**Twin-spindle CNC lathe: product brief**

**Who and why**
- Job shops turn flanges, hubs and short shafts on both ends. Today an operator carries each part to a second machine.
- They want one lathe that finishes both ends unaided and works on both ends at the same time.

**Work**
- Parts up to 220 mm diameter and 130 mm long outside the jaws, gripped by a hub or bore. Blanks are loaded by hand.
- Both ends concentric within 0.03 mm.
- Finished parts up to 60 x 100 mm and 2.5 kg leave the machine by themselves; larger ones are lifted out.

**Performance, each end**
- 300 N m for half an hour; 4,000 rpm.
- 4 kN push in every feed direction; rapids of 25 m/min.
- At least ten tools ready; the next one in place within 1 s.
- Chips leave while cutting goes on. Two shifts a day, with water-based coolant.

**Must fit**
- Customers' 8 inch chucks on A2-6 noses (ISO 702-1).
- Tool shanks 25.4 mm square and boring bars of 32 mm.
- 400 V three-phase supply, 80 kVA at most; shop air at 6 bar.

**Size and mass**
- Floor 5.8 x 3.6 m with all that stands beside the machine, service room apart; height 2.5 m.
- 7 t without liquids.

**Safety**
- ISO 23125. Guards stay locked until both spindles stand. A powered guard closes with 150 N at most.

**Making**
- 60 machines a year, in the middle of the price range: cost matters, but not ahead of uptime.
- We are a machine builder with our own machining and sheet-metal shops. We pay for foundry patterns, but not for press tools or moulds.

**Design reasoning**

**Getting a part from one spindle to the other**

The largest part, 220 x 130 in steel, weighs about 39 kg. With spindles side by side, something must lift that mass and turn it over. If the spindles face each other on one axis, the second chuck simply takes the part from the first, and its angle is never lost; its centre depends on how well heads and chucks line up. So they face each other.

Then who moves? If the left head stands still, the right one must travel the whole way to it, and the left turret needs a second slide stacked on the first. If both heads slide along the axis, each turret only has to feed across it, and both sides are built from the same slides. I put the noses 1,250 apart at home and give each head 500. They close to 250; chuck and jaws take 123 a side, so the jaws can come within 4 mm of each other.

Length is settled by the boring bar. Its end lies 343 from the machine's middle. A part standing 130 out of the jaws needs the nose at 343 + 123 + 130 = 596, and home is 625. That leaves 29 mm.

Across the axis, the tool tips turn on a radius of 262 about the turret, whose axis is 460 from the spindle at home. They pass 198 from the spindle axis, 88 clear of a 220 part. A boring bar sits at 232, so it needs 460 − 232 = 228 to reach the centre; I give 230.

The turrets stand behind the spindles and feed down a 30 degree slant. A level slide would shorten nothing that matters and would leave a flat floor to rake. On the slant, chips and coolant run forward and down. The price is that gravity pulls on the slide, so the X motors have brakes.

**Bed and feeds**

The bed is one casting in GJL-300 iron, 2,894 long over its end bosses, with 24 mm walls and 20 mm ribs. A welded bed would save the pattern but cost welding and annealing on every machine, and it damps less. All rail pads are milled on the one casting, which is my best start on concentricity. These pads stand 15 mm proud, so that the cutter clears the deck. A tunnel 964 wide takes the chip conveyor, and eight screws level the whole.

All four feeds use a 32 x 12 ball screw, size 35 rails and a 14.3 N m servo. Thrust is 14.33 x 2π x 0.9 / 0.012 = 6.75 kN. Even if a turret slide weighs 400 kg, the slant takes 2.0 kN and 4.8 kN is left. At 12 mm a turn, 33 m/min along Z needs 2,750 rpm and 30.5 m/min along X needs 2,540; the motor is good for 3,000.

**The heads**

A belt-driven spindle needs its motor riding beside it, and the head already fills an opening about 500 wide in the work-room wall. I build the motor round the spindle: 245 N m continuously, 334 N m for thirty minutes, 4,750 rpm. Its heat then sits between the bearings, so water runs round the stator. About 1.2 kW into 6 L/min warms the water by 3 K. This needs a chiller standing apart.

The spindle is 42CrMo4, turned, hardened and ground. Two double-row roller bearings carry it across and an angular pair takes thrust. The roller bearings climb 1:12 tapers until they meet rings ground to measure, so preload is set by a grinder and not by feel. The chuck cylinder pulls 3.5 MPa x 7,069 mm² = 24.7 kN. The drawbar's thinnest neck, 16.4 mm, sees 117 MPa. Its threads are loaded at every grip, so their preload and fatigue have still to be worked out.

One headstock casting serves both sides, because it has setter pads on both flanks. The turret housings are cast as mirror images and do need two patterns.

**Holding twelve tools still**

Ten stations would do. A drum 340 across flats has faces 91 wide with twelve, and my holders are 76, so I take twelve.

A two-piece tooth coupling must lift the drum to index, which opens its seal to chips. I use three pieces: a piston behind engages one ring on the housing and one on the drum, and the drum never moves axially. Oil at 35 bar on the piston gives 53 kN. If the main cutting force is 8 kN, twice the feed push, it twists the drum with 2,100 N m, and the 30 degree flanks push back with about 26 kN. That is half of what holds them.

The two turrets stand back to back with 20 mm between their lids, so the index motor must go on the tool side, outside the tools' circle. A pinion meshing directly with the drum's wheel would sit 135 from its axis. An idler moves it out to 405, and the motor's near side clears the 262 circle by 78. Wheel, idler and pinion are hobbed from 16MnCr5, hardened and ground.

**Guards, chips and finished parts**

Apart from windows and way covers, the guards round the work are sheet, laser-cut, bent and welded, since we buy no press tools. Plain bends have an inside radius equal to the sheet. The door skins are 2 mm with a 3 mm liner up to the window rim, and the panes are 10 mm polycarbonate with glass on the chip side.

A chip conveyor out of the end would spend length that the transformer and outfeed need. Mine runs front to rear under the bed, climbs at 60 degrees and drops chips into a bin.

A bucket on the right door swings in below the spindle line. The head comes up to it, the jaws open and a spring pushes the part out. A 2.5 kg part at 0.49 m asks 12 N m; the actuator gives 60, which leaves plenty for arm and bucket. The door then carries the part to a small belt outside. An air cylinder of 25 mm moves that door. At 3 bar it would push with 147 N; the limit of 150 is reached at 3.06 bar, and a regulator drifts more than that. So I set its air to 2.5 bar, which gives 123 N. The left door is pushed by hand.

Blanks go in by hand, and at 39 kg the largest could hurt a back or crush a hand at the chuck. Before release the heavy ones need a hoist with a gripper, on the way in and out, that reaches both chucks through the open doors and keeps within the floor and height; it adds cost. Its reach, its gripper and where it stands have still to be worked out, and the model doesn't have it yet.

**Bought in, and put together**

I buy rails, screws, bearings, motors, drives, chucks, cylinders, valves, pumps, way covers, guard locks and the slat belt. The main motors run on 200 V, so a 65 kVA transformer stands beside the machine.

The bed is levelled first; then come rails, screws, saddles and way covers. Turrets and heads are built on the bench, where their fitting rings are ground, and craned on. Hydraulics and cabinet follow, then door beam, walls, doors, covers and console. The tank slides in from the rear with the conveyor in it. Bin, outfeed, transformer and pedals come last.

**Against the brief**

- Part 220 x 130: met in room, 88 clear of the tools and 29 in length; missed in loading, which needs the hoist.
- Both ends unaided, at the same time: met in layout.
- Concentric within 0.03: to be tested on the aligned heads.
- Automatic unloading: size and torque fit; the drop is to be tested.
- 300 N m and 4,000 rpm: met, 334 and 4,750.
- 4 kN feed: met, 4.8 on the slant. Rapids: met, 30.5 and 33 m/min.
- Ten tools: met in stations, twelve; but I include holders and tools for only two on each turret, and the rest must be ordered to suit the work. Within 1 s: one step works out at 0.7 s; to be tested.
- Chips while cutting: to be tested, stringy ones above all; emptying the bin is still open. Two shifts a day in coolant: to be tested.
- A2-6 noses, 8 inch chucks, 25.4 shanks, 32 bars: met in size; a customer's chuck that doesn't take the drawbar's 20 mm thread needs an adapter.
- 80 kVA: met, 65. Air at 6 bar: met, regulated down.
- Floor: what is drawn fits, 5.16 m long and 3.17 m deep with the outfeed rolled aside, 3.27 m deep with it at work. The chiller is not in this and must go into the spare 0.64 m of length; its size has to be fixed before this is met. Height: met, 2.20 m. The hoist is in neither yet.
- 7 t: met, about 6.0 t dry.
- Door force: met as a steady push, 123 N at 2.5 bar; the impact, and whether the door still runs freely past its wipers, are to be tested. Guard locking: spring-shot bolts hold the doors; that they are drawn only at standstill is to be tested. The rest of ISO 23125, window impact included: to be tested.
- Price: not costed; parts and assembly hours must be added up before release.

I accept some weak spots. The right door must open to deliver a part, so both spindles stand for nearly 4 s of door travel each time, and they stand again while a blank is loaded. Taking the bin away stops the chip belt, and the bin holds under 60 L; as chips must leave during cutting, this stays open until a larger bin or a quick exchange is worked out. The pump leaves only about 0.5 bar at each tool jet; if chips cling in the trials, it must be a stronger one. The tank needs some 2 m of free floor behind it to come out. And there are many screws, which cost assembly hours.

design.py (build123d, millimetres) builds the pieces and their assembly, and ends with product, the parts list, where each made piece names the folder of its shop programs. Its other words: bodies: what moves as one, the first standing still; joins: how the copies of a body hold; joints: a tree, each at 0 in the pose drawn; stops: copies that meet at the end of a range; loops: pins that close a linkage; couples: gears, screws, belts and cables; order: each copy with the way it comes from, and how far; show: about six seconds of the product at work; yearly: how many are made in a year; spec: the ratings, loads, sizes and flows of such a product; drives: what moves each axis; tools: tool points with their payload; harnesses: wires and cables with their ends, holds and runs, cut to length. Part 1 of 12:

FILE: design.py
import math
from collections import defaultdict
from contextlib import contextmanager
from functools import cache

from build123d import *

# x runs along the spindles, y from the front band to the rear. What stands on both sides is drawn for the right (+1) and turned or mirrored for the left (-1).

# ---------------------------------------------------------------- main sizes and axes
SIDES = {-1: "left", 1: "right"}
SPINDLE_Y, SPINDLE_Z = 420, 1000  # the common axis of both spindles
NOSE_X = 625  # each nose face from the middle, at home
Z_TRAVEL, X_TRAVEL = 500, 230
SLANT = 30  # rise of the X axes toward the rear
TURRET_HOME = 460  # spindle axis to turret axis, slide drawn back

# ---------------------------------------------------------------- bed
BED_X, BED_Y, BED_Z = 1380, (170, 1440), (60, 660)  # over the machined pads
BED_WALL, BED_RIB, BED_TOP, BED_PAD = 24, 20, 28, 5
TUNNEL_X, TUNNEL_Z = 482, 430  # the chip conveyor runs through it
BED_CELLS_X, BED_CELLS_Y = ((506, 930), (950, 1351)), ((199, 700), (720, 1060), (1080, 1411))
CHUTE_X, CHUTE_Y, CHUTE_RAMP = 102, (290, 686), 140  # chips drop here
GUTTER_X, GUTTERS_Y, GUTTER_DEPTH, LEDGE = 1235, ((172, 192), (654, 684)), (6, 20), 15  # before and behind the Z rails; they fall toward the chute
DROP_X, REAR_DROP_Y = 360, (650, 714)  # under the tools, behind the way covers, chips fall straight onto the belt
SHOULDER = [(174, 634.5), (194.5, 655)]  # in the work room the bed's front edge is bevelled, and the apron is the gutter
WEDGE_X, WEDGE_S, WEDGE_N = 350, (180, 930), -405  # the slant that carries the X rails: along it (s) and above the plane of spindle and turret axes (n)
FOOT_X, FOOT_Y, FOOT_D, FOOT_THREAD = (1320, 570), (240, 1370), 130, 24
LIFT_X, LIFT_Z, LIFT_D = 800, 400, 70  # two bars go through the bed for the slings
HOSE_WAY_X, HOSE_WAY_Z, HOSE_WAY_D = 1130, 210, 110

# ---------------------------------------------------------------- feed axes: z along the screw from its shoulder, y toward the saddle
RAIL_W, RAIL_H, RAIL_PITCH, RAIL_SINK = 34, 29, 80, 12  # rail 35
BLOCK_W, BLOCK_H, BLOCK_L, BLOCK_HOLES = 70, 55, 112, 50  # square block 35
RAIL_Y, PAD_W, PAD_H = 15, 44, 15
DATUM_W, DATUM_H = 10, 5  # the shoulder that one rail, its blocks, and each head lie against
SADDLE_Y = RAIL_Y + BLOCK_H
SCREW_D, SCREW_LEAD, JOURNAL_D, JOURNAL_L, DRIVE_D, DRIVE_L = 32, 12, 25, 72, 20, 30
NUT_Z, NUT_D, NUT_FLANGE, NUT_PCD = (19, 84), 50, 12, 65  # ball nut 32
BOSS_W, BOSS_Z, BOSS_SLOT = 104, (26, NUT_Z[1]), 34  # under each saddle; the slot drops over the screw
BUFFER_D, BUFFER_L = 62, 18
GALLERY_D, GALLERY_Y, DROP_D = 5, 91, 3  # oil ways in the saddles
SUPPORT_AXIS, SUPPORT_W, SUPPORT_HOLES, FREE_OD, FREE_W = 48, 106, 85, 52, 15  # BK 25 and BF 25
TROUGH_W, TROUGH_Y = 120, (-56, -68)  # its floor falls toward the chips
COUPLING_Z, COUPLING_D, COUPLING_L = -156, 66, 83
PLATE_Z, PLATE_T, PLATE_W = -170, 20, 180  # the motor plate lies on the end of the trough
SERVO_SQ, SERVO_PCD, SERVO_SPIGOT, SERVO_SHAFT, SERVO_OUT, SERVO_L, BRAKED_L = 130, 145, 110, 24, 65, 201, 236  # servo 130
Z_SHOULDER_X, Z_SCREW_Z, Z_THREAD = 1210, 655, 635
Z_SPAN, Z_RAIL_L, Z_RAIL_MID, Z_BLOCKS = 400, 960, 455, (50, 350)
Z_SADDLE_W, Z_SADDLE_T, Z_SADDLE_Z = 490, 45, (-20, 410)
X_MID, X_SHOULDER_S, X_SCREW_N, X_THREAD = 180, 560, -410, 365
X_SPAN, X_RAIL_L, X_RAIL_MID, X_BLOCKS = 260, 720, -5, (50, -300)
X_SADDLE_W, X_SADDLE_T, X_SADDLE_Z = 340, 40, (-405, 110)
WAY_W, WAY_H, WAY_ROOF, WAY_STEP, WAY_BOX, WAY_LAP, WAY_SOLE = 488, 46, 138, 4, 185, 5, 6  # telescopic cover, largest box; its roof sheds the chips at 30 degrees

# ---------------------------------------------------------------- headstock: z out of the spindle nose from its face, y up
NOSE_D, NOSE_H, NOSE_FLANGE, NOSE_PCD, SPINDLE_BORE = 106.375, 14, 165, 133.4, 61  # A2-6 nose
FRONT_D, FRONT_OD, FRONT_Z, ROLLER_W, SPACER_W, THRUST_W = 100, 150, -56, 37, 10, 24  # NN3020K and a pair of 7020
BEARING_7020 = (FRONT_D, FRONT_OD, THRUST_W, 14.5, 23)
THRUST_Z = FRONT_Z - ROLLER_W - SPACER_W
FRONT_END = THRUST_Z - 2 * THRUST_W
REAR_D, REAR_OD, REAR_Z, REAR_W = 80, 125, -490, 34  # NN3016K
BORE_TAPER, SET_RING_W = 12, 5  # both roller bearings are driven up a taper 1:12, against a ring that is ground to leave 2 um of preload
REAR_NUT_D, REAR_SEAL_Z, LABYRINTH_GAP = 102, (REAR_Z - REAR_W - 12, REAR_Z - REAR_W), 0.3  # a labyrinth on the lock nut's smooth collar closes the rear bearing
GREASE_GROOVES, GREASE_GROOVE_R = [(REAR_SEAL_Z[0] + z, REAR_SEAL_Z[0] + z + 2) for z in (2, 6)], 54
CAP_NIP = 0.3  # the cap stands off the sleeve, so that its spigot, ground to the stack as measured, clamps the outer rings
PORT_SEAL, PORT_SEAL_D, PORT_SEAL_H = (7, 2), 11, 1.5  # O-ring where air or coolant crosses a joint, and its room
STATOR_MOUTH_D, LEAD_IN, WATER_RELIEF_W = 243, 5, 20  # the stator's O-rings pass mouth and water pockets untouched, and are squeezed on ramps of 17 degrees
LEAK_D, LEAK_WAYS = 8, [((0, -150, -452), (0, -118, -452)), ((0, -152, -220), (0, -110, -186))]  # tell-tale drains under both winding heads
ROTOR_BORE, ROTOR_D, STATOR_D, STACK_Z = 95, 160, 240, (-440, -205)  # built-in motor
TAIL_THREAD, TAIL_Z, PILOT_END = 70, (-605, -570), -584  # the encoder's ground seat goes on as the pilot of the cylinder's adapter
ENCODER_D, ENCODER_Z, COVER_END = 72, (-570, -556), -544
CAP_D, CAP_Z, SLEEVE_D, SLEEVE_FLANGE = 204, (-50, -28), 190, 250
BARREL_D, BARREL_Z, JACKET_D = 300, (-490, -75), 284
WATER_Z, WATER_W, WATER_DEPTH = [-245 - 31 * k for k in range(6)], 24, 4  # grooves round the stator's jacket; 6 L/min carry 1.2 kW off with a rise of 3 K
WATER_R, WATER_D, WATER_PORT_Z, WATER_RIB = 160, 6, -440, 34  # G1/4 in the ends of two ribs
WATER_WAYS = ((60, WATER_Z[0]), (120, WATER_Z[-1]))  # in beside the bearings, out at the rear
PURGE = [(0, 152, -215), (0, 108, BARREL_Z[1]), (0, 88, CAP_Z[0]), (0, 63, -44)]  # sealing air, through housing, sleeve and cap to the labyrinth
HEAD_EYE = (0, 158, -290)  # M16 for an eye bolt
HEAD_FOOT_X, HEAD_FOOT_Y, HEAD_FOOT_T, HEAD_FOOT_W, HEAD_FOOT_Z = 158, -230, 35, 410, -180
CYLINDER_Z, CYLINDER_D, CYLINDER_L, JOINT_D, JOINT_L = -615, 150, 85, 100, 63
CHUCK_D, CHUCK_H, CHUCK_STROKE, CHUCK_WEDGE, JAW_W = 203, 85, 16, 12, 35  # power chuck 8 in
JAW_ANGLES = (75, 195, 315)
CHUCK_RINGS = (32, 48, 58)  # the seam of the centre cover, and the circles that the jaws are set by
CHUCK_COVER_PCD = 50  # the three sunk screws of that cover
PLUG_D, PLUG_Z, EJECTOR_D, EJECTOR_Z, EJECTOR_STROKE = 24, 78, 14, (56, 100), 20  # the right chuck has a sprung ejector in place of its plug
JAW_X, JAW_STEPS, JAW_SLOT = (18, 102), ((49.5, 38), (74.5, 31), (102, 23)), 14  # jaw 8 in; each step's outer end and height
SERRATION, SERRATION_Z = 1.5, CHUCK_H + 2  # 1.5 x 60 degrees
COWL_Z = (-770, -175)
COWL = [(247, -335), (247, -170), (185, -90), (185, 80), (80, 185)]  # half of the guard that travels with the head
EYE_X, EYE_Y, EYE_Z = 620, 272, 980  # pivot of the tool setter
EYE_PAD, EYE_BLOCK, EYE_REACH, EYE_BAR = 160, 90, 232, 42
EYE_FOOT_Z, EYE_LID_Y = (108, 116), (160, 254)  # the arm's foot on the hub, and the lid at its end
STYLUS, STYLUS_Y = 10, 222  # the cube that the tools touch; a boring bar passes over the probe
STYLUS_X = SPINDLE_Z - EYE_Z + (EYE_Y + STYLUS_Y - SPINDLE_Y) * math.tan(math.radians(SLANT))  # swung down, it lies in the path of the tools' tips
LEAD_WAY_D, LEAD_WAY_Y, LEAD_WAY_Z = 8.5, 21, 226  # for the lead of the probe
EYE_BEARING, EYE_STOP_R, EYE_GROOVE_W, EYE_GROOVE_Y = (20, 42, 12), 33, 14, 8  # 6004; swung down, a hardened pin in the hub lies on one in the bracket
DOWEL_D, DOWEL_L = 10, 26
ANVIL_ANGLE = math.radians(15)
EYE_STOP_ANGLE = ANVIL_ANGLE + 2 * math.asin(DOWEL_D / 2 / EYE_STOP_R)
HUB_PINS = {s: (-s * EYE_STOP_R * math.sin(EYE_STOP_ANGLE), 2.5, -EYE_STOP_R * math.cos(EYE_STOP_ANGLE)) for s in SIDES}
BRACKET_PINS = {s: (EYE_STOP_R * math.cos(ANVIL_ANGLE), s * EYE_STOP_R * math.sin(ANVIL_ANGLE), EYE_GROOVE_Y - 0.5) for s in SIDES}

# ---------------------------------------------------------------- turret: z from the housing's face toward its spindle, x up the slant
TURRET_X, TURRET_W, TURRET_LID_T = 144, 134, 14
TURRET_R, TURRET_REAR, TURRET_FOOT_S, TURRET_FOOT_N, TURRET_FOOT_T = 165, 490, 235, -300, 30
STATIONS, DRUM_AF, DRUM_Z = 12, 340, (24, 104)
SHAFT_D, BEARING_OD, BEARING_W, BEARINGS_Z = 60, 110, 22, (-24, -112)  # 7212, back to back
BEARING_7212 = (SHAFT_D, BEARING_OD, BEARING_W, 14.52, 15)
FITTING_W = 4  # two rings are ground at assembly: the front one brings the drum ring's teeth level with the fixed ring's, the rear one preloads the bearings by 0.02
MODULE, WHEEL_TEETH, IDLER_TEETH, PINION_TEETH, GEAR_Z, BACKLASH = 3, 72, 90, 18, (-85, -57), 0.1
IDLER_S = MODULE * (WHEEL_TEETH + IDLER_TEETH) / 2
PINION_S = IDLER_S + MODULE * (IDLER_TEETH + PINION_TEETH) / 2
INDEX_REDUCER, INDEX_L, REDUCER_Z, REDUCER_D = 5, 220, (-78, -14), 118  # 20:1 in all brings the tooled drum's 2.4 kg m2 to five times the motor's own inertia
LID_LIP, LID_BOSS_D = 15, 140  # the lip takes the lock's thrust
SIGHT_AT, DRAIN_AT, FILLER_AT = (-168, 45, -81), (-50, -170, -81), (TURRET_REAR, 60, -81)  # oil bath: the glass looks in level, with its middle at the lowest balls, 45 under the axis; the wheel carries the oil up
RING_DOWELS, DRUM_DOWELS = (120, 240), (90, 270)  # on the circles of the screws
TURRET_WALL, GEAR_ROOM_Z, PILOT_D, PILOT_H, SERVO_SEAT_Z, PIN_SEAT_Z = 24, -54, 284, 12, -20, -50
LOCK_R, LOCK_SPLIT, LOCK_Z, LOCK_STROKE = (75, 116), 95, (-34, -5), 4  # three-piece face coupling
LOCK_TEETH, LOCK_TOOTH, LOCK_FLANK = 24, 4, 30
LOCK_HEAD_R, LOCK_HEAD_Z, COLLAR_R, COLLAR_Z = 126, -23, 128, (-20, 3)  # oil behind the piston's head locks, oil before it frees
LOCK_HUB_R, LOCK_STEP_Z, SHOULDER_Z = 105, -19, -24  # the head is a narrow ring, so that little oil moves it; inside it the step of the piston faces that of the housing
RING_R, RING_T, LIP_SEAL = 162, 18, (190, 210, 8)
CORD, GROOVE_DEPTH, GROOVE_W = 3.5, 2.8, 4.15  # O-rings
LOCK_SEALS = {"Head seal": (LOCK_HEAD_R, -1, -28.5), "Hub seal": (LOCK_HUB_R, 1, -28.5), "Neck seal": (LOCK_R[1], 1, -15), "Collar seal": (COLLAR_R, -1, -15)}  # radius sealed, side of the groove, z
LOCK_PORTS, LOCK_WAY_D = [(TURRET_REAR, 92, -38), (TURRET_REAR, 112, -22.3)], 5  # G1/8 in the rear face: lock, free
GUIDE_PIN_AT, GUIDE_HOLE_L = (-90, 0, -39), 11  # keeps the piston's teeth in line with the fixed ring's
SWITCH_D, SWITCH_PLUG_D, SWITCH_THREAD_X, SWITCH_END_X, SWITCH_WINDOW = 5, 8.5, 138, 165, 0.2  # each is screwed in until the edge of the piston's neck trips it within the last 0.2 of the stroke
SWITCHES = {"locked": (LOCK_R[1] + 0.4, 6, LOCK_Z[1] - SWITCH_WINDOW), "freed": (LOCK_R[1] + 0.4, -6, LOCK_Z[1] - LOCK_STROKE + SWITCH_WINDOW)}
COOLANT_R, COOLANT_D, BUSH_D, BUSH_Z = 150, 6, 14, 8  # coolant goes round the lock cylinder in drillings, and crosses to the station that cuts inside an O-ring
COOLANT_PORT, COOLANT_TURN, COOLANT_BOSS = (TURRET_REAR, 136, -13), (-82, 136, -30), (26, 30)  # G1/4; the cross drilling is plugged in a boss
LEAK_SLOT_X, LEAK_SLOT_H = (-141, -136), 1.5  # a leak runs out through the slot without pressure; inside it the fixed ring lies in flange sealant
GUSSETS_X, TURRET_EYE = ((304, 322), (470, TURRET_REAR)), (270, TURRET_R, -42)
TOOLED = {0: "Turning", 2: "Boring"}  # stations that carry a tool
SHANK, SHANK_L, TIP_R, BAR_D, BAR_R, HOLDER_W = 25.4, 150, 262, 32, 232, 76
RAM_GUARD_S, RAM_GUARD_FALL, HOSE_TIE = (300, 560), 85, (640, 154, -22)

# ---------------------------------------------------------------- enclosure
T, T_FRAME = 2, 3  # sheet of the covers and of the frames
HALF_L, OPENING_X = 1450, 815
BAND_Z, SKIRT_Y, SKIRT_Z, CHIP_DOOR_Z = (620, 750), 65, 50, 420
BEAM_Y, BEAM_Z, TRACK_Y, TRACK_H, TRACK_X = (2, 62), (628, 738), (48, 56), 22, HALF_L - 30
KERB_Y = (8, 24)  # seal-welded under the band's flange; with the track it makes a trough 10 deep
WEEP_X, WEEP_L, WEEP_H = (340, 540, 740), 60, 10  # the trough drains inward under the track, 37 L/min when full
APRON = [(BEAM_Y[1], BEAM_Z[1] - 7), (92, 632), (167, 632), (188, 653)]  # an open gutter, flushed toward the hopper; its lip is bedded in sealant on the bed's bevel
HOPPER_X, HOPPER_NECK_Z, HOPPER = (320, 560), TUNNEL_Z - 4, [(88, 400), (290, 266)]  # before the bed and under the tunnel's roof; its floor falls by 33 degrees
HOPPER_LEAN = math.atan2(HOPPER_X[1] + T - HOPPER_X[0], APRON[1][1] - HOPPER[1][1])
TAIL_GUARD_Y, TAIL_GUARD_Z = 181, 190  # shuts the tunnel before the belt's tail; the tank's nose and lip pass under it
DECK_Z, UPPER_Y, UPPER_Z, SEAM_Y, REAR_Y, SCREEN_TOP, ROOF_Z = 1440, 865, 1895, 1100, 1600, 1943, 1883
SLOPE = [(0, BAND_Z[1]), (0, 932), (-75, 1007, 55), (335, DECK_Z), (900, DECK_Z)]  # section of the sloping covers
HATCH_X, HATCH_Z = (871, 1392), (780, 901)
DOOR_W, DOOR_TOP, DOOR_TRAVEL = 830, 1405, {-1: 600, 1: 560}
HEADER_Y, HEADER_Z = (520, 560), (1408, 1438)  # header and doors stay 15 outside the circle of the tools, over all of the X travel
DOOR = [(35, 755), (35, 942), (-31, 1008, 30), (345, DOOR_TOP), (HEADER_Y[1] + 3, DOOR_TOP), (HEADER_Y[1] + 3, 1428)]
WINDOW_V, WINDOW_X = (80, 452), {-1: (80, 800), 1: (290, 800)}  # the long pane: up the slope from the nose, and from the door's leading edge
PANE_LAP, PANE_T, PANE_PLAY, WINDOW_RIM_W, SIGHT_GLASS_T = 24, 10, 1, 20, 4  # the pane floats between skin and backing, inside a welded rim
SIGHT_W, SIGHT_MARGIN = 200, 36  # the opening in the steel behind it
CATCH_OPENING_V, CATCH_SLOT_W, CATCH_SLOT_Z = (185, 532), 16, 772  # bucket and arm pass the door under the hood
ROLLER_X, ROLLER_Z, ROLLER_MARGIN, ROLLER_FLANGE = (280, 780), 776, 20, 8
GUIDE_ROLLER_D, GUIDE_ROLLER_H, GUIDE_PLAY, GUIDE_LIFT = 24, 15, 1, 4  # the weldments may stray by 2 in height; flanges and liner keep the foot on its track
LINER_FOOT = [(67, 751), (67, 806), (DOOR[0][0] + T, 836)]  # it leads the coolant over rollers and track, hooks behind the track, and leaves room to unscrew the rollers
EDGE_W, EDGE_DEPTH, COVER_EDGE_W, COVER_EDGE_DEPTH = 25, 15, 8, 11  # safety edges on the right door and on the cover that it slides under; either turns the door back
EDGE_LEAD, COVER_EDGE_LEAD = (EDGE_W / 2, DOOR[0][0], 770), (OPENING_X - COVER_EDGE_W / 2, 0, 765)
EDGE_WAY_Y, EDGE_WAY_Z, EDGE_CLIP_X = -35, 744, 115  # the door edge's lead passes the catcher's bracket, and is stuck down on its foot
DOOR_X = {-1: (0, DOOR_W), 1: (EDGE_W, DOOR_W)}
LINERS = {-1: Pos(-EDGE_W - DOOR_W, 0, 0), 1: Pos()}
DOOR_WIPER_T = 3
BULKHEAD_X, BULKHEAD_FLANGE, FLOOR_N, APRON_Y, BACK_S, RAM_X, RAM_N = 815, 30, -294, 715, 770, 366, 174  # walls of the work room
TURRET_HOOD_Y, TURRET_HOOD_Z = 605, 1600
RAM_GUARD_Z = (-TURRET_W - 2 * T, X_SADDLE_W - TURRET_W + T)  # a shut tunnel, wherever it passes the back wall
SADDLE_X, SIDE_WIPER_T, RAM_WIPER_T, DIVIDER_T, DIVIDER_W = (X_MID - X_SADDLE_W / 2, X_MID + X_SADDLE_W / 2), 8, 3, 8, 30
WIPER_T, SLIDE_WIPER_S, SADDLE_WIPER_S = 3, -22, (-80, BACK_S + 25 - TURRET_HOME)  # each wiper is screwed on, under a strip or by its own steel
FLUSH_AT, FLUSH_X = ((92, 738, 25), (695, 745, -15)), range(180, 800, 150)  # y, z and aim of the pipes whose jets wash both gutters with 40 L/min
FLUSH_D, FLUSH_BORE, FLUSH_JET_D, FLUSH_END = 20, 12, 2.5, 830
END_X, END_Y, END_Z = 1760, (170, 640), (265, 1260)
VENT_X, VENT_Y, VENT_Z = 1835, (215, 595), (675, 1170)
GAUGE_X, GAUGE_Z = (940, 1315), (235, 540)
CONSOLE_X, CONSOLE_Y = 610, 570
PANEL_STOP, PANEL_STOP_X = [(CONSOLE_Y, 1443), (CONSOLE_Y, 1462), (CONSOLE_Y - 48, 1510)], (-604, -578)
PANEL_X, PANEL_Y, PANEL_Z = 570, 520, (1445, 1792)
DISPLAY_X, DISPLAY_Z, KEYS_X, KEYS_Z, SWITCH_X = (-465, -155), (1503, 1728), (-148, 228), (1485, 1768), (245, 564)
STOP_X, STOP_Z, WHEEL_AT = 508, 1532, (337, 1669)
TOWER_X, TOWER_Y, TOWER_BOX = -925, 935, ((-985, -845), (885, 1015), (UPPER_Z, 1957))
CABINET_X, CABINET_Y, CABINET_Z, CABINET_LIP = (-855, 1035), (1510, 1880), (1120, 2090), 45
AIR_DUCT_X, AIR_DUCT_Y, AIR_DUCT_Z = (-375, 500), 1400, 2070  # lets the warm air out of the room behind the turrets
ROOF_EYES, BOSS_H = [(x, 1150) for x in (-320, 320)], 50  # they lift the roof alone
POST_X, POST_W, POST_Z = 700, 70, (300, 1700)

# ---------------------------------------------------------------- parts catcher
HOOD_X, HOOD_HINGE = (30, 245), (59, 1410)
HOOD = [(-236, 932), (-236, 1220), (-128, 1357), (-83, 1388), (20, DOOR_TOP), (58, DOOR_TOP)]
HOOD_CHUTE = [(-48, 1125), (-105, 950), (-122, 933)]  # the raised bucket tips the part onto it
HOOD_PANE_T, HOOD_LINING = 6, [(-118, 900), (-40, 1000), (-23, 1000), (35, 942)]  # fixed walls close the hood under the door's nose
GATE_AT, GATE_FALL, GATE_SWING, GATE_Y = (-136, 888), 16.5, 75, (-101, 8)  # the hood's floor is a gate: it keeps the part until the door is open
GATE_SHAFT_D, GATE_T, GATE_LUG_X = 16, 4, (40, 46)
GATE_LIP_TOP = 43  # the gate's rear edge is bent up: it closes the way under the chute's foot, and swings forward with the gate
GATE_DRIVE_X, GATE_PORTS_X, GATE_DRIVE_W, BRACKET_T = (256, 290), (262, 276), 44, 6
GATE_BRACKET_Z = GATE_AT[1] - GATE_DRIVE_W / 2
ARM_GUARD_X, ARM_GUARD_Y, ARM_GUARD_Z = (119, 236), -117, 752  # a shut box round the arm's root
FLAP_HINGE_L, FLAP_SWING = 190, 180  # the open flap leans on its stop, past centre
SHELF_X, SHELF_Y, SHELF_Z = (0, 785), -110, 667
VALVE_BOX_X, VALVE_BOX_Y, VALVE_BOX_Z = (238, 770), -100, (445, 648)
CATCH_X, CATCH_Y, CATCH_Z, CATCH_SWING = 140, -70, 790, 72
CARRIAGE_Z, DRIVER_X, DRIVER_D, DRIVER_FLOAT = 712, 106, 12, 4  # the carriage drives the door by a pin in a slot, free by 4 up, down and across
UNLOAD_Z = 286  # travel of the right head that brings its jaws up to the bucket, which has swung in before

# ---------------------------------------------------------------- chip conveyor and coolant tank
CHIP_X, CHIP_R, CHIP_TOP, CHIP_SHAFT, CHIP_HEX = 370, 88, 160, 30, 32  # the casing below and above its middle line: chips have 100 over the belt
CLEAT_H, CLEAT_T, CLEAT_LINKS, WING_R = 25, 3, 6, 84
CHIP_FLANGE_V, CHIP_FLANGE_H = (200, 760), 35  # the cover's flanges, up the rise
CHAIN_PITCH, CHAIN_PIN, CHAIN_H, CHAIN_X, SPROCKET_TEETH, SPROCKET_T = 31.75, 12, 20, (330, 348), 11, 10  # hinged belt between two side chains
CHIP_WHEEL = round(SPROCKET_TEETH * CHAIN_PITCH / (2 * math.pi), 1)
CHIP_HUB_D, CHIP_HUB_T, TAKE_UP, TAKE_UP_W, TAKE_UP_LUG, TRACK_START = 140, 15, 20, 40, 25, 350
CHIP_LINE = [(265, 99), (2003, 99, 300), (2444, 863)]  # tail, foot of the 60 degree rise, head
PAN_SHORT, PAN_NOSE_R, DISCHARGE_Y, DISCHARGE_Z = 190, 28, CHIP_LINE[-1][0] + CHIP_TOP, 400  # pan, sides and cover run down as a shut chute onto the bin
BIN_X, BIN_Y, BIN_H = CHIP_X + T_FRAME + 8, (2410, 2612), DISCHARGE_Z - 8  # the belt runs only while a guard lock holds the bin under the chute
SKID_W, SKID_X, SKID_Y = 40, 360, (220, BIN_Y[1])  # the tank's skids run on under the bin, whose runners lie between them
TANK_X, TANK_Y, TANK_Z, TANK_WING = 470, (190, 2330), (8, 185), (900, 1700)
NOSE_PAN_X, TANK_LIP = 388, 30
PUMP_AT = (700, 2000)
SCREEN_T, SCREEN_PLAY, CLEAN_OUT_W, WELL_DRAIN_Z = 8, 0.5, 120, 20  # the screen lifts out with the cover of the clean-out opening, and the well drains at its floor

# ---------------------------------------------------------------- outfeed conveyor, transformer, pedals
OUT_Y, OUT_HALF, OUT_X, OUT_Z, OUT_T = -315, 135, (850, 2570), (650, 745), 4
PULLEY_X, PULLEY_Z, PULLEY_D, PULLEY_SHAFT = (905, 2520), 690, 60, 15
AXLE_D, AXLE_END_D, AXLE_SLOT, TAIL_BUSH_D, TAIL_BUSH_L = 20, 16, 20, 26, 20  # the tail pulley runs on an axle that two screws push along its slots
LEG_X, LEG_D, LEG_Z, LEG_TUBE = (1290, 2170), 54, (70, 470), 45
DRIP_X, DRIP_H = (OUT_X[0], OUT_X[0] + 110), 16
OUT_MOTOR, OUT_BOX_X = (2400, 555), (1345, 1525)
SPACER_D, SPACER_L = 10, 42  # posts for the screws of the drive guard and of the transformer's sides
TRAFO_AT, TRAFO_W, TRAFO_D, TRAFO_BASE, TRAFO_H = (-2210, 1290), 600, 580, 135, 1135
LOUVRES, LOUVRE_PITCH, LOUVRE_X, LOUVRE_Z = 24, 33.5, (-162, -54, 54, 162), 280
LOUVRE_L, LOUVRE_W, LOUVRE_H = 80, 16, 7
LIFTING_ROD_D, LIFTING_THREAD = 20, 24
PEDALS = ((-150, -305, -48), (660, -360, 33))  # cable end, and turn about z

# ---------------------------------------------------------------- details of bed, head and turret
FEET = [(s * x, y, 0) for s in SIDES for x in FOOT_X for y in FOOT_Y]
PISTON_Z = (CYLINDER_Z - 45, CYLINDER_Z - 20)
HOOK_R, HOOK_Z = 18, 55
TURRET_NOSE = [(-TURRET_R, -TURRET_R, TURRET_R), (-TURRET_R, TURRET_R, TURRET_R), (TURRET_REAR, TURRET_R, 10)]
IDLER_BEARING_Z, IDLER_BEARING = -84, (30, 62, 24)  # 3206
STATION = [Rot(0, 0, 180 + k * 360 / STATIONS) for k in range(STATIONS)]  # the first looks at the spindle
SPIGOT_AT, SPIGOT_D = (DRUM_AF / 2, 0, 51), 30
PEG_AT, PEG_D, PEG_FLATS = (DRUM_AF / 2, 20, 92), 12, 9  # a diamond peg sets each holder's angle about its spigot
JETS = {"Turning": ((222, 2, 68), (205, 2, 51)), "Boring": ((200, 0, DRUM_Z[1]), (186, 0, 51))}  # from each holder's face back to its coolant way

# ---------------------------------------------------------------- details of the enclosure
GAUGES_X, GAUGES_Y = (1120, 1195, 1270), BED_Y[0] - 38  # on bosses, so that each can be turned all round before the bed
SERVICE_WINDOWS = {-1: (((-1280, -1020), (690, 1020)), ((-1090, -920), (360, 550))), 1: (((1110, 1390), (690, 1020)),)}  # in the rear panels, at lubricator, air unit and oil filler
BUFFER_AT = (49, 860)
HATCH_MID = Pos(-sum(HATCH_X) / 2, 0, 0)
UPPER = [(UPPER_Y + 35, DECK_Z), (UPPER_Y, DECK_Z), (UPPER_Y, UPPER_Z, 25), (SEAM_Y, UPPER_Z)]
END_HALF = (END_Y[1] - END_Y[0]) / 2
END_LINE = [(HALF_L, END_Z[1]), (END_X, END_Z[1], 40), (END_X, END_Z[0]), (HALF_L, END_Z[0])]
VENT_HALF = (VENT_Y[1] - VENT_Y[0]) / 2
GRIP_SPAN, HANDLE_BEND = 130, 1.5
HOOD_WINDOW = [(-38, 1145, 8), (-38, 1346, 8), (-88, 1346, 8), (-200, 1200, 8), (-200, 1145, 8)]
LOCK_AT, LOCK_PIN_D, LOCK_PIN_H = (14, -60), 10, 120
STRIKER_X, STRIKER_Z, STRIKER_T = (-60, -3), SHELF_Z + LOCK_PIN_H + 4, 6
BUCKET_W, BUCKET = 136, [(380, 129), (450, 70), (530, 70), (565, 135)]  # across the spindle axis, when swung in; raised, its outlet falls by 32 degrees

# ---------------------------------------------------------------- details of panel, cabinet, conveyors and pedals
CASE_VENT_W, CASE_VENTS_Z = 4, ((1515, 1580), (1672, 1737))  # in both ends of the panel's case
GLASS_X, GLASS_Z, DISPLAY_T = (-428, -190), (1540, 1708), 14
TOWER_D, TOWER_STEM, LENS_H = 50, 150, 30
CABINET_MID = Pos(sum(CABINET_X) / 2, 0, sum(CABINET_Z) / 2)
CABINET_HALF, CABINET_HIGH = (CABINET_X[1] - CABINET_X[0]) / 2, (CABINET_Z[1] - CABINET_Z[0]) / 2
MAIN_SWITCH_AT, MAIN_SWITCH_L = (CABINET_X[0], 1640, 1750), 52
REAR_STOP_AT = (CABINET_X[1], 1760, 1530)  # a third stop button, for whoever tends the chip conveyor
HOIST_AT, HOIST_BORE, HOIST_WALL, HOIST_L = (1640, 2017), 45, 4, 45  # blind sockets for the pins of a lifting yoke
GASKET_Y, DOOR_GAP = (CABINET_Y[1] - 17, CABINET_Y[1] - 7), 3  # the foam is squeezed by a third
DRIVES = {"Main breaker": [-700], "Supply unit": [-80], "Spindle drive": [-540, 560], "Servo drive": [-300, 300], "Control unit": [80]}  # x of each
DRIVE_SIZES = {"Supply unit": (150, 260, 380), "Spindle drive": (150, 260, 380), "Servo drive": (270, 260, 380), "Control unit": (120, 200, 380), "Main breaker": (105, 125, 190)}
DRIVE_Z, AXIS_PITCH = 1750, 100  # each servo drive serves Z, X and turret of its side
DIN_Z, DIN_X, DIN_W, DIN_H = 1330, 320, 35, 7.5  # top-hat rail TS 35
ON_RAIL = {"Control breaker": [-285], "Control supply": [-220], "Safety relay": [-155], "Terminal strip": [0], "Motor starter": [145, 193, 241, 289]}  # x of each
RAIL_SIZES = {"Control breaker": (54, 75, 85), "Control supply": (65, 125, 125), "Safety relay": (45, 115, 100), "Terminal strip": (230, 60, 70), "Motor starter": (45, 120, 130)}
RAIL_MODULE = {"Control breaker": 18, "Control supply": 13, "Safety relay": 22.5, "Terminal strip": 6.2, "Motor starter": 15}
TRUNKING_X, TRUNKING_Z, TRUNKING_D, FINGER_W, FINGER_PITCH = (-560, 800), (1430, 1490), 100, 12, 20  # slotted duct 60 x 100
CABLE_RAIL_X, CABLE_RAIL_Z, CABLE_RAIL_LIP = 1320, (562, 668), 20  # across both posts
TIE_D, TIE_GAP = 5.5, 20  # a cable tie goes through two holes
CABINET_FAN, FAN_SQ, FAN_DEPTH, FAN_LEAD = (1740, 1845), 250, 110, 112  # outside the right wall: 400 m3/h carry 1.8 kW off with a rise of 11 K
INLET_Z, GRILLE_W, GRILLE_SLOT, GRILLE_PITCH = (1195, 1665), 200, 8, 12  # behind a filter mat in the left wall
POCKET_S, POCKET_W = 1052, 140  # room to draw each X servo out of its plate
CABINET_RETURN, CENTRE_POST_W, CENTRE_POST_T = 22, 30, 15
LATCH_X, LATCHES_Z, LATCH_DEPTH, TONGUE_T = 60, (-330, 330), CABINET_RETURN + CENTRE_POST_T, 3
STUD_AT, STUD_L = (CABINET_HALF - CABINET_LIP - 70, -330), 16  # earth stud on each cabinet door
BOARD_AT, BOARD_Y, BOARD_SIZE = (408, 1625), PANEL_Y + 36, (250, 260)  # behind the switch plate
GUARD_LOCK_AT, FLAP_LOCK_AT, LAMP_LEAD_X = (520, 594), (274, -44), 450
BOLT_D, BOLT_STROKE, BOLT_DROP, LOCK_FACE, LOCK_KEY_Y = 10, 10, 18, -19, (-29, -21)  # guard locks: the bolt enters a coded key on the door
DUCT_HOLE, VALVE_BOX_HOLE = (1397, 330), (742, 535)  # through the skirt
NOSE_PAN = [(TANK_Y[0], TANK_Z[0]), (TANK_Y[0] - 88, TANK_Z[0], 78), (TANK_Y[0] - 88, TANK_Z[0] + 156, 78), (TANK_Y[0], TANK_Z[0] + 156)]
CHIP_ENDS = [(0, *CHIP_LINE[0]), (0, *CHIP_LINE[-1])]
INSIDE = OUT_HALF - OUT_T
BELT_TOP, PULLEY_FACE = PULLEY_Z + PULLEY_D / 2, INSIDE - 4
YOKE_Z = OUT_Z[0] - 10
OUT_BOX_Y, OUT_BOX_Z = (-OUT_HALF, 100 - OUT_HALF), (476, YOKE_Z)
DRIVE_WHEEL_D, DRIVE_WHEEL_Y = 48, (-OUT_HALF - 32, -OUT_HALF - 12)
OUT_HOOD_X = (OUT_X[0] + 2, 1090)
OUT_HOOD = [(-OUT_HALF, OUT_Z[1]), (-OUT_HALF, 983), (0, 983)]
OUT_MOUTH = [(262, 857), (262, 833), (PULLEY_FACE, OUT_Z[1] + 3)]
CASTOR_Y, SOLE_T, COLLAR_T, COLLAR_WALL = 167, 8, 20, 11
PEDAL_W, PEDAL_L, PEDAL_PIVOT, PEDAL_STROKE = 100, 215, (70, 28), 7
PEDAL_SOLE, PEDAL_WALL, PEDAL_SEAM_Z, PEDAL_HOOD_Y, PEDAL_LEAD = 5, 4, (48, 54), 112, (0, -16, 30)
SOCKET_H = 14

# ---------------------------------------------------------------- frames
UP, DOWN, FRONT, REAR, RIGHT, LEFT = (0, 0, 1), (0, 0, -1), (0, -1, 0), (0, 1, 0), (1, 0, 0), (-1, 0, 0)
ALONG = Vector(0, math.cos(math.radians(SLANT)), math.sin(math.radians(SLANT)))  # up the slant
ABOVE = Vector(0, -ALONG.Z, ALONG.Y)  # square to it
CUT, KEEP = Mode.SUBTRACT, Mode.INTERSECT
LOW = (Align.CENTER, Align.CENTER, Align.MIN)
HERE = Location()


def slant(s, n):
    """(y, z) of the point s up the slant from the spindle axis and n above it."""
    p = ALONG * s + ABOVE * n
    return SPINDLE_Y + p.Y, SPINDLE_Z + p.Z


def frame(origin, z, y):
    return Plane(origin, x_dir=Vector(y).cross(Vector(z)), z_dir=z).location


def way(place, direction):
    """A direction of a frame, seen from outside it."""
    return (place * Pos(*direction)).position - place.position


def spot(place, *point):
    return tuple((place * Pos(*point)).position)


HEAD = {s: frame((s * NOSE_X, SPINDLE_Y, SPINDLE_Z), (-s, 0, 0), UP) for s in SIDES}
Z_FEED = {s: frame((s * Z_SHOULDER_X, SPINDLE_Y, Z_SCREW_Z), (-s, 0, 0), UP) for s in SIDES}
X_FEED = {s: frame((s * X_MID, *slant(X_SHOULDER_S, X_SCREW_N)), -ALONG, ABOVE) for s in SIDES}
TURRET = {s: frame((s * TURRET_X, *slant(TURRET_HOME, 0)), (s, 0, 0), ABOVE * s) for s in SIDES}
EYE = {s: frame((s * EYE_X, EYE_Y, EYE_Z), REAR, (0, 0, -s)) for s in SIDES}  # x toward the headstock
END = {s: Pos(0, sum(END_Y) / 2, 0) * Rot(0, 0, 90 - 90 * s) for s in SIDES}


def in_head(s, rear, up, z):
    return spot(HEAD[s], -s * rear, up, z)


def in_turret(s, x, above, z):
    return spot(TURRET[s], x, s * above, z)


HEAD_ON_SADDLE = Z_FEED[1].inverse() * HEAD[1]
DOOR_RISE = (Vector(0, *DOOR[3]) - Vector(0, *DOOR[2][:2])).normalized()
DOOR_FACE = Plane((0, *DOOR[2][:2]), x_dir=RIGHT, z_dir=Vector(RIGHT).cross(DOOR_RISE))  # z out of the door's slope
CATCHER = Pos(CATCH_X, CATCH_Y, CATCH_Z) * Rot(CATCH_SWING, 0, 0)  # y along the arm
GATE = Pos(0, *GATE_AT) * Rot(-GATE_FALL, 0, 0)  # y down the floor of the hood
OUTFEED, TRAFO = Pos(0, OUT_Y, 0), Pos(*TRAFO_AT, 0)
HALF_TURN, TURNED_OVER = Rot(0, 0, 180), Rot(180, 0, 0)


# ---------------------------------------------------------------- features, for use inside BuildPart
def outline(points):
    """A face through corners (u, v), or (u, v, radius) where they are rounded."""
    corners, turns = [Vector(*p[:2]) for p in points], []
    for k, (p, given) in enumerate(zip(corners, points)):
        a, b = (corners[k - 1] - p).normalized(), (corners[(k + 1) % len(corners)] - p).normalized()
        r, half = given[2] if len(given) > 2 else 0, math.radians(a.get_angle(b)) / 2
        turns.append((p + a * (r / math.tan(half)), p + (a + b).normalized() * (r / math.sin(half) - r), p + b * (r / math.tan(half))) if r > 0 else (p, None, p))
    edges = []
    for (a, middle, b), (following, _, _) in zip(turns, turns[1:] + turns[:1]):
        if middle is not None:
            edges.append(Edge.make_three_point_arc(a, middle, b))
        if (following - b).length > 1e-6:
            edges.append(Edge.make_line(b, following))
    return Face(Wire(edges))


def rectangle(u, v, r=0):
    return [(u[0], v[0], r), (u[1], v[0], r), (u[1], v[1], r), (u[0], v[1], r)]


def both(half):
    return -half, half


def grown(span, by):
    return span[0] - by, span[1] + by


def whole(half):
    """A line and its mirror image, from the left end of the image."""
    return [(-p[0], *p[1:]) for p in half] + half[::-1]


def beside(line, by, t=0):
    """The line moved to its right. Corners without a radius are bends of sheet t with an inside radius of t."""
    points, out = [Vector(*p[:2]) for p in line], []
    runs = [(b - a).normalized() for a, b in zip(points, points[1:])]
    for k, p in enumerate(points):
        a, b = runs[max(k - 1, 0)], runs[min(k, len(runs) - 1)]
        q = p + Vector(a.Y + b.Y, -a.X - b.X) * (by / (1 + a.dot(b)))
        turn = 0 if k in (0, len(points) - 1) else math.copysign(1, a.cross(b).Z)
        r = line[k][2] if len(line[k]) > 2 else 2 * t if turn < 0 else t
        out.append((q.X, q.Y, max(r + turn * by, 0) if turn and r else 0))
    return out


def strip(line, a, b, t=0):
    """The outline between two parallels of a line."""
    return beside(line, a, t) + beside(line, b, t)[::-1]


def loop(line, r):
    """The outline at r all round a line."""
    ends = [(p := Vector(*a[:2])) + (p - Vector(*b[:2])).normalized() * r for a, b in (line[:2], line[:-3:-1])]
    return [(u, v, radius or r) for u, v, radius in strip([(ends[0].X, ends[0].Y), *line[1:-1], (ends[1].X, ends[1].Y)], -r, r)]


def block(x, y, z, mode=Mode.ADD):
    with Locations((sum(x) / 2, sum(y) / 2, sum(z) / 2)):
        Box(abs(x[1] - x[0]), abs(y[1] - y[0]), abs(z[1] - z[0]), mode=mode)


def rods(points, direction, d, length, mode=Mode.ADD):
    with Locations(*[Plane(p, z_dir=direction).location for p in points]):
        Cylinder(d / 2, length, align=LOW, mode=mode)


def disc(d, z, mode=Mode.ADD, at=(0, 0)):
    rods([(*at, min(z))], UP, d, abs(z[1] - z[0]), mode)


def drilled(start, end, d):
    """A passage from one point to another."""
    run = Vector(end) - Vector(start)
    rods([start], run, d, run.length, CUT)


def prism(plane, points, span, mode=Mode.ADD):
    extrude(plane.offset(min(span)) * outline(points), abs(span[1] - span[0]), dir=plane.z_dir, mode=mode)


def side_view(points, x, mode=Mode.ADD):
    prism(Plane.YZ, points, x, mode)


def front_view(points, y, mode=Mode.ADD):
    prism(Plane.XZ, points, (-y[0], -y[1]), mode)


def plan_view(points, z, mode=Mode.ADD):
    prism(Plane.XY, points, z, mode)


def turned(points, mode=Mode.ADD):
    """Corners (r, z) revolved about z."""
    revolve(Plane.XZ * outline(points), Axis.Z, mode=mode)


def folded(line, t=T):
    """Section of a sheet that lies to the right of the line."""
    return strip(line, 0, t, t)


def tray(plane, points, flanges, inward=1, t=T):
    """A sheet whose outside lies on the plane, with square flanges: {number of the edge: depth}, or (depth, length left free at the edge's start)."""
    corners, bend = [Vector(*p[:2]) for p in points], 2 * t
    count = len(corners)
    hand = math.copysign(1, sum(corners[k - 1].cross(corners[k]).Z for k in range(count)))
    runs = [(corners[(k + 1) % count] - corners[k]).normalized() for k in range(count)]
    back = [bend * hand * (k in flanges) for k in range(count)]
    web = [p + (runs[k] * back[k - 1] - runs[k - 1] * back[k]) / runs[k - 1].cross(runs[k]).Z for k, p in enumerate(corners)]
    prism(plane, [(q.X, q.Y, *p[2:]) for q, p in zip(web, points)], (0, inward * t))
    for k, flange in flanges.items():
        depth, free = flange if isinstance(flange, tuple) else (flange, 0)
        hollow = [t * (runs[i - 1].cross(runs[i % count]).Z * hand < 0) for i in (k, k + 1)]
        start = max((web[k] - corners[k]).dot(runs[k]), hollow[0], free)
        end = min((web[(k + 1) % count] - corners[k]).dot(runs[k]), (corners[(k + 1) % count] - corners[k]).length - hollow[1])
        run, out = way(plane.location, runs[k]), way(plane.location, (runs[k].Y * hand, -runs[k].X * hand, 0))
        section = Plane(plane.from_local_coords(corners[k]), x_dir=out, z_dir=out.cross(plane.z_dir * inward))
        sign = math.copysign(1, section.z_dir.dot(run))
        prism(section, [(-bend, 0), (0, 0, bend), (0, depth), (-t, depth), (-t, t, t), (-bend, t)], (sign * start, sign * end))


def side_plane(x):
    return Plane.YZ.offset(x)


def front_plane(y):
    """Its normal points to the front."""
    return Plane.XZ.offset(-y)


def mirrored(piece, about=Plane.YZ):
    with BuildPart() as image:
        add(piece)
        mirror(about=about, mode=Mode.REPLACE)
    return image.part


def circle(d, angles, z):
    return [(d / 2 * math.cos(math.radians(a)), d / 2 * math.sin(math.radians(a)), z) for a in angles]


def grid(xs, ys, zs):
    return [(x, y, z) for x in xs for y in ys for z in zs]


# ---------------------------------------------------------------- screws; set screws, roller studs and the screws of covers go in with thread locker
PITCH = {4: 0.7, 5: 0.8, 6: 1, 8: 1.25, 10: 1.5, 12: 1.75, 16: 2, 20: 2.5, 24: 3}
CLEARANCE = {4: 4.5, 5: 5.5, 6: 6.6, 8: 9, 10: 11, 12: 13.5, 16: 17.5}
HEAD_D = {4: 7, 5: 8.5, 6: 10, 8: 13, 10: 16, 12: 18, 16: 24}
KEY = {4: 3, 5: 4, 6: 5, 8: 6, 10: 8, 12: 10, 16: 14}
STANDARD = {"Screw": "ISO4762", "Button screw": "ISO7380", "Set screw": "ISO4026"}

class Row:
    """Like screws: where their heads bear, the way their heads look, and the thickness that they clamp."""

    def __init__(self, d, length, points, out, grip, kind="Screw"):
        self.d, self.length, self.points, self.out, self.grip, self.kind = d, length, [Vector(p) for p in points], Vector(out), grip, kind
        self.name = f"{kind} M{d}x{length}"

    def only(self, points):
        return Row(self.d, self.length, points, self.out, self.grip, self.kind)

    def at(self, place):
        return Row(self.d, self.length, [spot(place, *p) for p in self.points], way(place, self.out), self.grip, self.kind)

    def side(self, s, y=1):
        """As drawn for the right, mirrored for the left."""
        return Row(self.d, self.length, [(s * p.X, y * p.Y, p.Z) for p in self.points], (s * self.out.X, y * self.out.Y, self.out.Z), self.grip, self.kind)

    def places(self):
        return [Plane(p, z_dir=self.out).location for p in self.points]

    def threads(self, wall=0):
        return [thread(False, self.d, PITCH[self.d], p - self.out * self.grip, p - self.out * (self.grip + wall if wall else self.length + 2)) for p in self.points]


def sheet_row(points, out, grip=T):
    """Threads in sheet are cut in the sheet itself, where the maker draws a collar for them."""
    return Row(5, 10, points, out, grip, "Button screw")


class Lane:
    """Where a bundle d thick is tied to a sheet: places on the sheet's face, the way that this looks, and the way the bundle runs."""

    def __init__(self, d, points, out, along):
        self.d, self.points, self.out, self.along = d, [Vector(p) for p in points], Vector(out), Vector(along)

    def at(self, place):
        return Lane(self.d, [spot(place, *p) for p in self.points], way(place, self.out), way(place, self.along))

    def side(self, s):
        out, along, *points = [(s * p.X, p.Y, p.Z) for p in (self.out, self.along, *self.points)]
        return Lane(self.d, points, out, along)


def tie_holes(t, *lanes):
    for lane in lanes:
        rods([p + lane.out.cross(lane.along) * u for p in lane.points for u in both(TIE_GAP / 2)], -lane.out, TIE_D, t, CUT)


def pair(row):
    return [row.side(s) for s in SIDES]


def clear(*rows, sink=0):
    for row in rows:
        rods(row.points, -row.out, CLEARANCE[row.d], row.grip, CUT)
        if sink:
            rods(row.points, row.out, HEAD_D[row.d] + 2, sink, CUT)


def tap(*rows):
    holes = [Solid.make_cylinder(row.d / 2, row.length - row.grip + 2 * PITCH[row.d], Plane(p - row.out * row.grip, z_dir=-row.out)) for row in rows for p in row.points]
    add(holes, mode=CUT)


def seat(row, margin, below=0, above=0):
    """Corners of the machined pad that a row of screws goes into."""
    points = [p - row.out * row.grip for p in row.points]
    spans = [sorted(v[0] + out * h for h in (-below, above)) if abs(out) > 0.5 else grown((min(v), max(v)), margin) for v, out in zip(zip(*points), row.out)]
    return tuple(zip(*spans))


def thread(male, d, pitch, start, end):
    along = [(0, 0, p) if isinstance(p, (int, float)) else tuple(p) for p in (start, end)]
    return {"male": male, "d": d, "pitch": pitch, "from": along[0], "to": along[1]}


def rail_row(length):
    return Row(8, 30, grid([0], [RAIL_H - RAIL_SINK], [RAIL_PITCH * (k + 0.5) - length / 2 for k in range(length // RAIL_PITCH)]), REAR, RAIL_H - RAIL_SINK)


def block_row(span, blocks):
    return Row(8, 30, [(x + u, SADDLE_Y + 19, z + v) for x in both(span / 2) for z in blocks for u in both(BLOCK_HOLES / 2) for v in both(BLOCK_HOLES / 2)], REAR, 19)


def free_row(thread_length):
    return Row(10, 90, grid(both(SUPPORT_HOLES / 2), [70 - SUPPORT_AXIS], [thread_length + FREE_W / 2]), REAR, 70)


def window_row(s):
    (start, stop), rows = WINDOW_X[s], grown(WINDOW_V, PANE_LAP + PANE_PLAY + WINDOW_RIM_W / 2)
    return sheet_row([DOOR_FACE.from_local_coords((start + k * (stop - start) / 3, v, -PANE_T - T_FRAME)) for k in range(4) for v in rows], -DOOR_FACE.z_dir, T_FRAME)


# feed axes
G18, G14 = 9.73, 13.16  # pipe threads
Z_RAILS = [Pos(x, RAIL_Y, Z_RAIL_MID) for x in both(Z_SPAN / 2)]
X_RAILS = [Pos(x, RAIL_Y, X_RAIL_MID) for x in both(X_SPAN / 2)]
FIXED_ROW = Row(10, 90, grid(both(SUPPORT_HOLES / 2), [70 - SUPPORT_AXIS], (-12, -34)), REAR, 70)
NUT_ROW = Row(8, 30, circle(NUT_PCD, (0, 45, 135, 180, 225, 315), NUT_Z[1] + NUT_FLANGE), UP, NUT_FLANGE)
PLATE_ROW = Row(10, 30, grid(both(76), (-15, -65), [PLATE_Z - 9]), DOWN, 9)
SERVO_ROW = Row(8, 30, circle(SERVO_PCD, (45, 135, 225, 315), -12), DOWN, 12)
FEED_SERVO = Pos(0, 0, PLATE_Z - PLATE_T)
WAY_SADDLE_ROW = Row(6, 16, grid(both(185), [SADDLE_Y + 36], [Z_SADDLE_Z[1] + T]), UP, T)
WAY_BED_ROW = Row(6, 16, grid((-80, 80), [-14], [Z_SHOULDER_X - CHUTE_X + T]), UP, T)
# headstock
HEAD_ROW = Row(16, 60, grid(both(177), [HEAD_FOOT_Y + HEAD_FOOT_T], (-235, -345, -455)), REAR, HEAD_FOOT_T)
CAP_ROW = Row(6, 16, circle(184, range(45, 360, 90), CAP_Z[0] + 7), UP, 7)
SLEEVE_ROW = Row(10, 30, circle(226, range(0, 360, 60), BARREL_Z[1] + 14), UP, 14)
REAR_ROW = Row(10, 30, circle(270, range(30, 390, 60), BARREL_Z[0] - 16), DOWN, 16)
CYLINDER_ROW = Row(10, 90, circle(126, range(0, 360, 60), CYLINDER_Z - 75), DOWN, 75)
NOSE_ROW = Row(12, 20, circle(NOSE_PCD, range(0, 330, 30), 0), UP, 0)
CHUCK_ROW = Row(12, 90, circle(NOSE_PCD, [a + 60 + b for a in JAW_ANGLES for b in both(15)], CHUCK_H - 13), UP, CHUCK_H - 13)
JAW_HOLES = Row(12, 25, grid((37, 62, 87), [0], [CHUCK_H + 11]), UP, 6)  # jaw 8 in: M12 at 25, one in each step
JAW_ROW = JAW_HOLES.only(JAW_HOLES.points[1:])  # the inner pair serves when the jaw is set further out
ADAPTER_ROW = Row(8, 12, [(ENCODER_D / 2 + 12, 0, -577)], RIGHT, -4, "Set screw")  # a pair, opposite each other
PURGE_PLUG_ROW = Row(6, 6, [(0, CAP_D / 2 - 1, PURGE[3][2])], REAR, -1, "Set screw")
SENSOR_ROW = Row(5, 20, grid(both(12), [73], [COVER_END - 10]), DOWN, 10)
REAR_COVERS = {s: Rot(0, 0, 30 - 30 * s) for s in SIDES}  # turned by one screw, so that its only hole for the lead lies in front on both heads
SENSOR_SEATS = [SENSOR_ROW.at(turn.inverse()) for turn in REAR_COVERS.values()]
STAY_T, STAY_Z = 6, -740
STAY_ROW = Row(8, 20, grid(both(22), [HEAD_FOOT_Y + STAY_T], [-580]), REAR, STAY_T)
STAY_JOINT_ROW = Row(6, 16, grid(both(12), [-70], [STAY_Z - STAY_T]), DOWN, STAY_T)
COWL_ROW = sheet_row(grid([COWL[0][0]], [HEAD_FOOT_Y - 22], (-300, -590)), RIGHT)
EYE_TONGUE_T, EYE_SINK = 32, 17
EYE_ROW = Row(10, 30, grid((105, 145), both(20), [-27]), DOWN, EYE_TONGUE_T - EYE_SINK)
EYE_MOTOR_ROW = Row(5, 20, [(u, u, -95) for u in both(36)], DOWN, 8)
EYE_GUARD_ROW = sheet_row(grid([0], [-EYE_BLOCK / 2 - T], (-25, -60)), FRONT)
EYE_ARM_ROW = Row(6, 16, grid(both(30), (10, 26), [EYE_FOOT_Z[1]]), UP, EYE_FOOT_Z[1] - EYE_FOOT_Z[0])
EYE_HUB_ROW = Row(8, 12, [(0, 13, -21)], DOWN, -22, "Set screw")
LEAD_PLUG_ROW = Row(10, 12, [(0, 1, LEAD_WAY_Z)], FRONT, 0, "Set screw")
EYE_LID_ROW = Row(4, 10, grid([EYE_BAR / 2 + 2], grown(EYE_LID_Y, -6), both(18)), RIGHT, 2)
PROBE_ROW = Row(4, 10, grid([EYE_BAR / 2 + 2], grown(EYE_LID_Y, -6), [0]), RIGHT, 2)
# turret
TURRET_ROW = Row(16, 60, grid((268, 348, 452), [TURRET_FOOT_N + TURRET_FOOT_T], (-67, 139)), REAR, TURRET_FOOT_T)
LID_ROW = Row(8, 20, [(x, y * s, -TURRET_W + 9) for x, y in ((-133, 76), (90, 153), (420, 153)) for s in SIDES], DOWN, TURRET_LID_T - 9)  # the lid lies in flange sealant
RING_PCD, DRUM_PCD = 300, 116
RING_ROW = Row(8, 30, circle(RING_PCD, range(30, 390, 60), 9), UP, 9)
DRUM_ROW = Row(12, 90, circle(DRUM_PCD, range(0, 360, 60), DRUM_Z[0] + 67), UP, 75)  # through drum and drum ring into the shaft
PINION_ROW = Row(6, 6, [(0, 21, -51)], REAR, -1, "Set screw")
HOLDER_ROW = Row(10, 30, grid([DRUM_AF / 2 + 15], both(28), (38, 64)), RIGHT, 15)
SHANK_ROW = Row(10, 12, grid((190, 210), [12], [DRUM_Z[1] - SHANK / 2]), REAR, 12 - HOLDER_W / 2, "Set screw")
BAR_ROW = Row(10, 12, grid([BAR_R + BAR_D / 2 + 12], [0], (48, 86)), RIGHT, -2, "Set screw")
INDEX_SERVO = Pos(PINION_S, 0, SERVO_SEAT_Z) * Rot(0, 180, 0) * Rot(0, 0, 90)
GUARD_TOP_ROW = sheet_row(grid((330, 460), [TURRET_R + T], [-85]), REAR)
GUARD_SIDE_ROW = sheet_row(grid((320, 470), [TURRET_FOOT_N + 18], [X_SADDLE_W - TURRET_W + T]), UP)
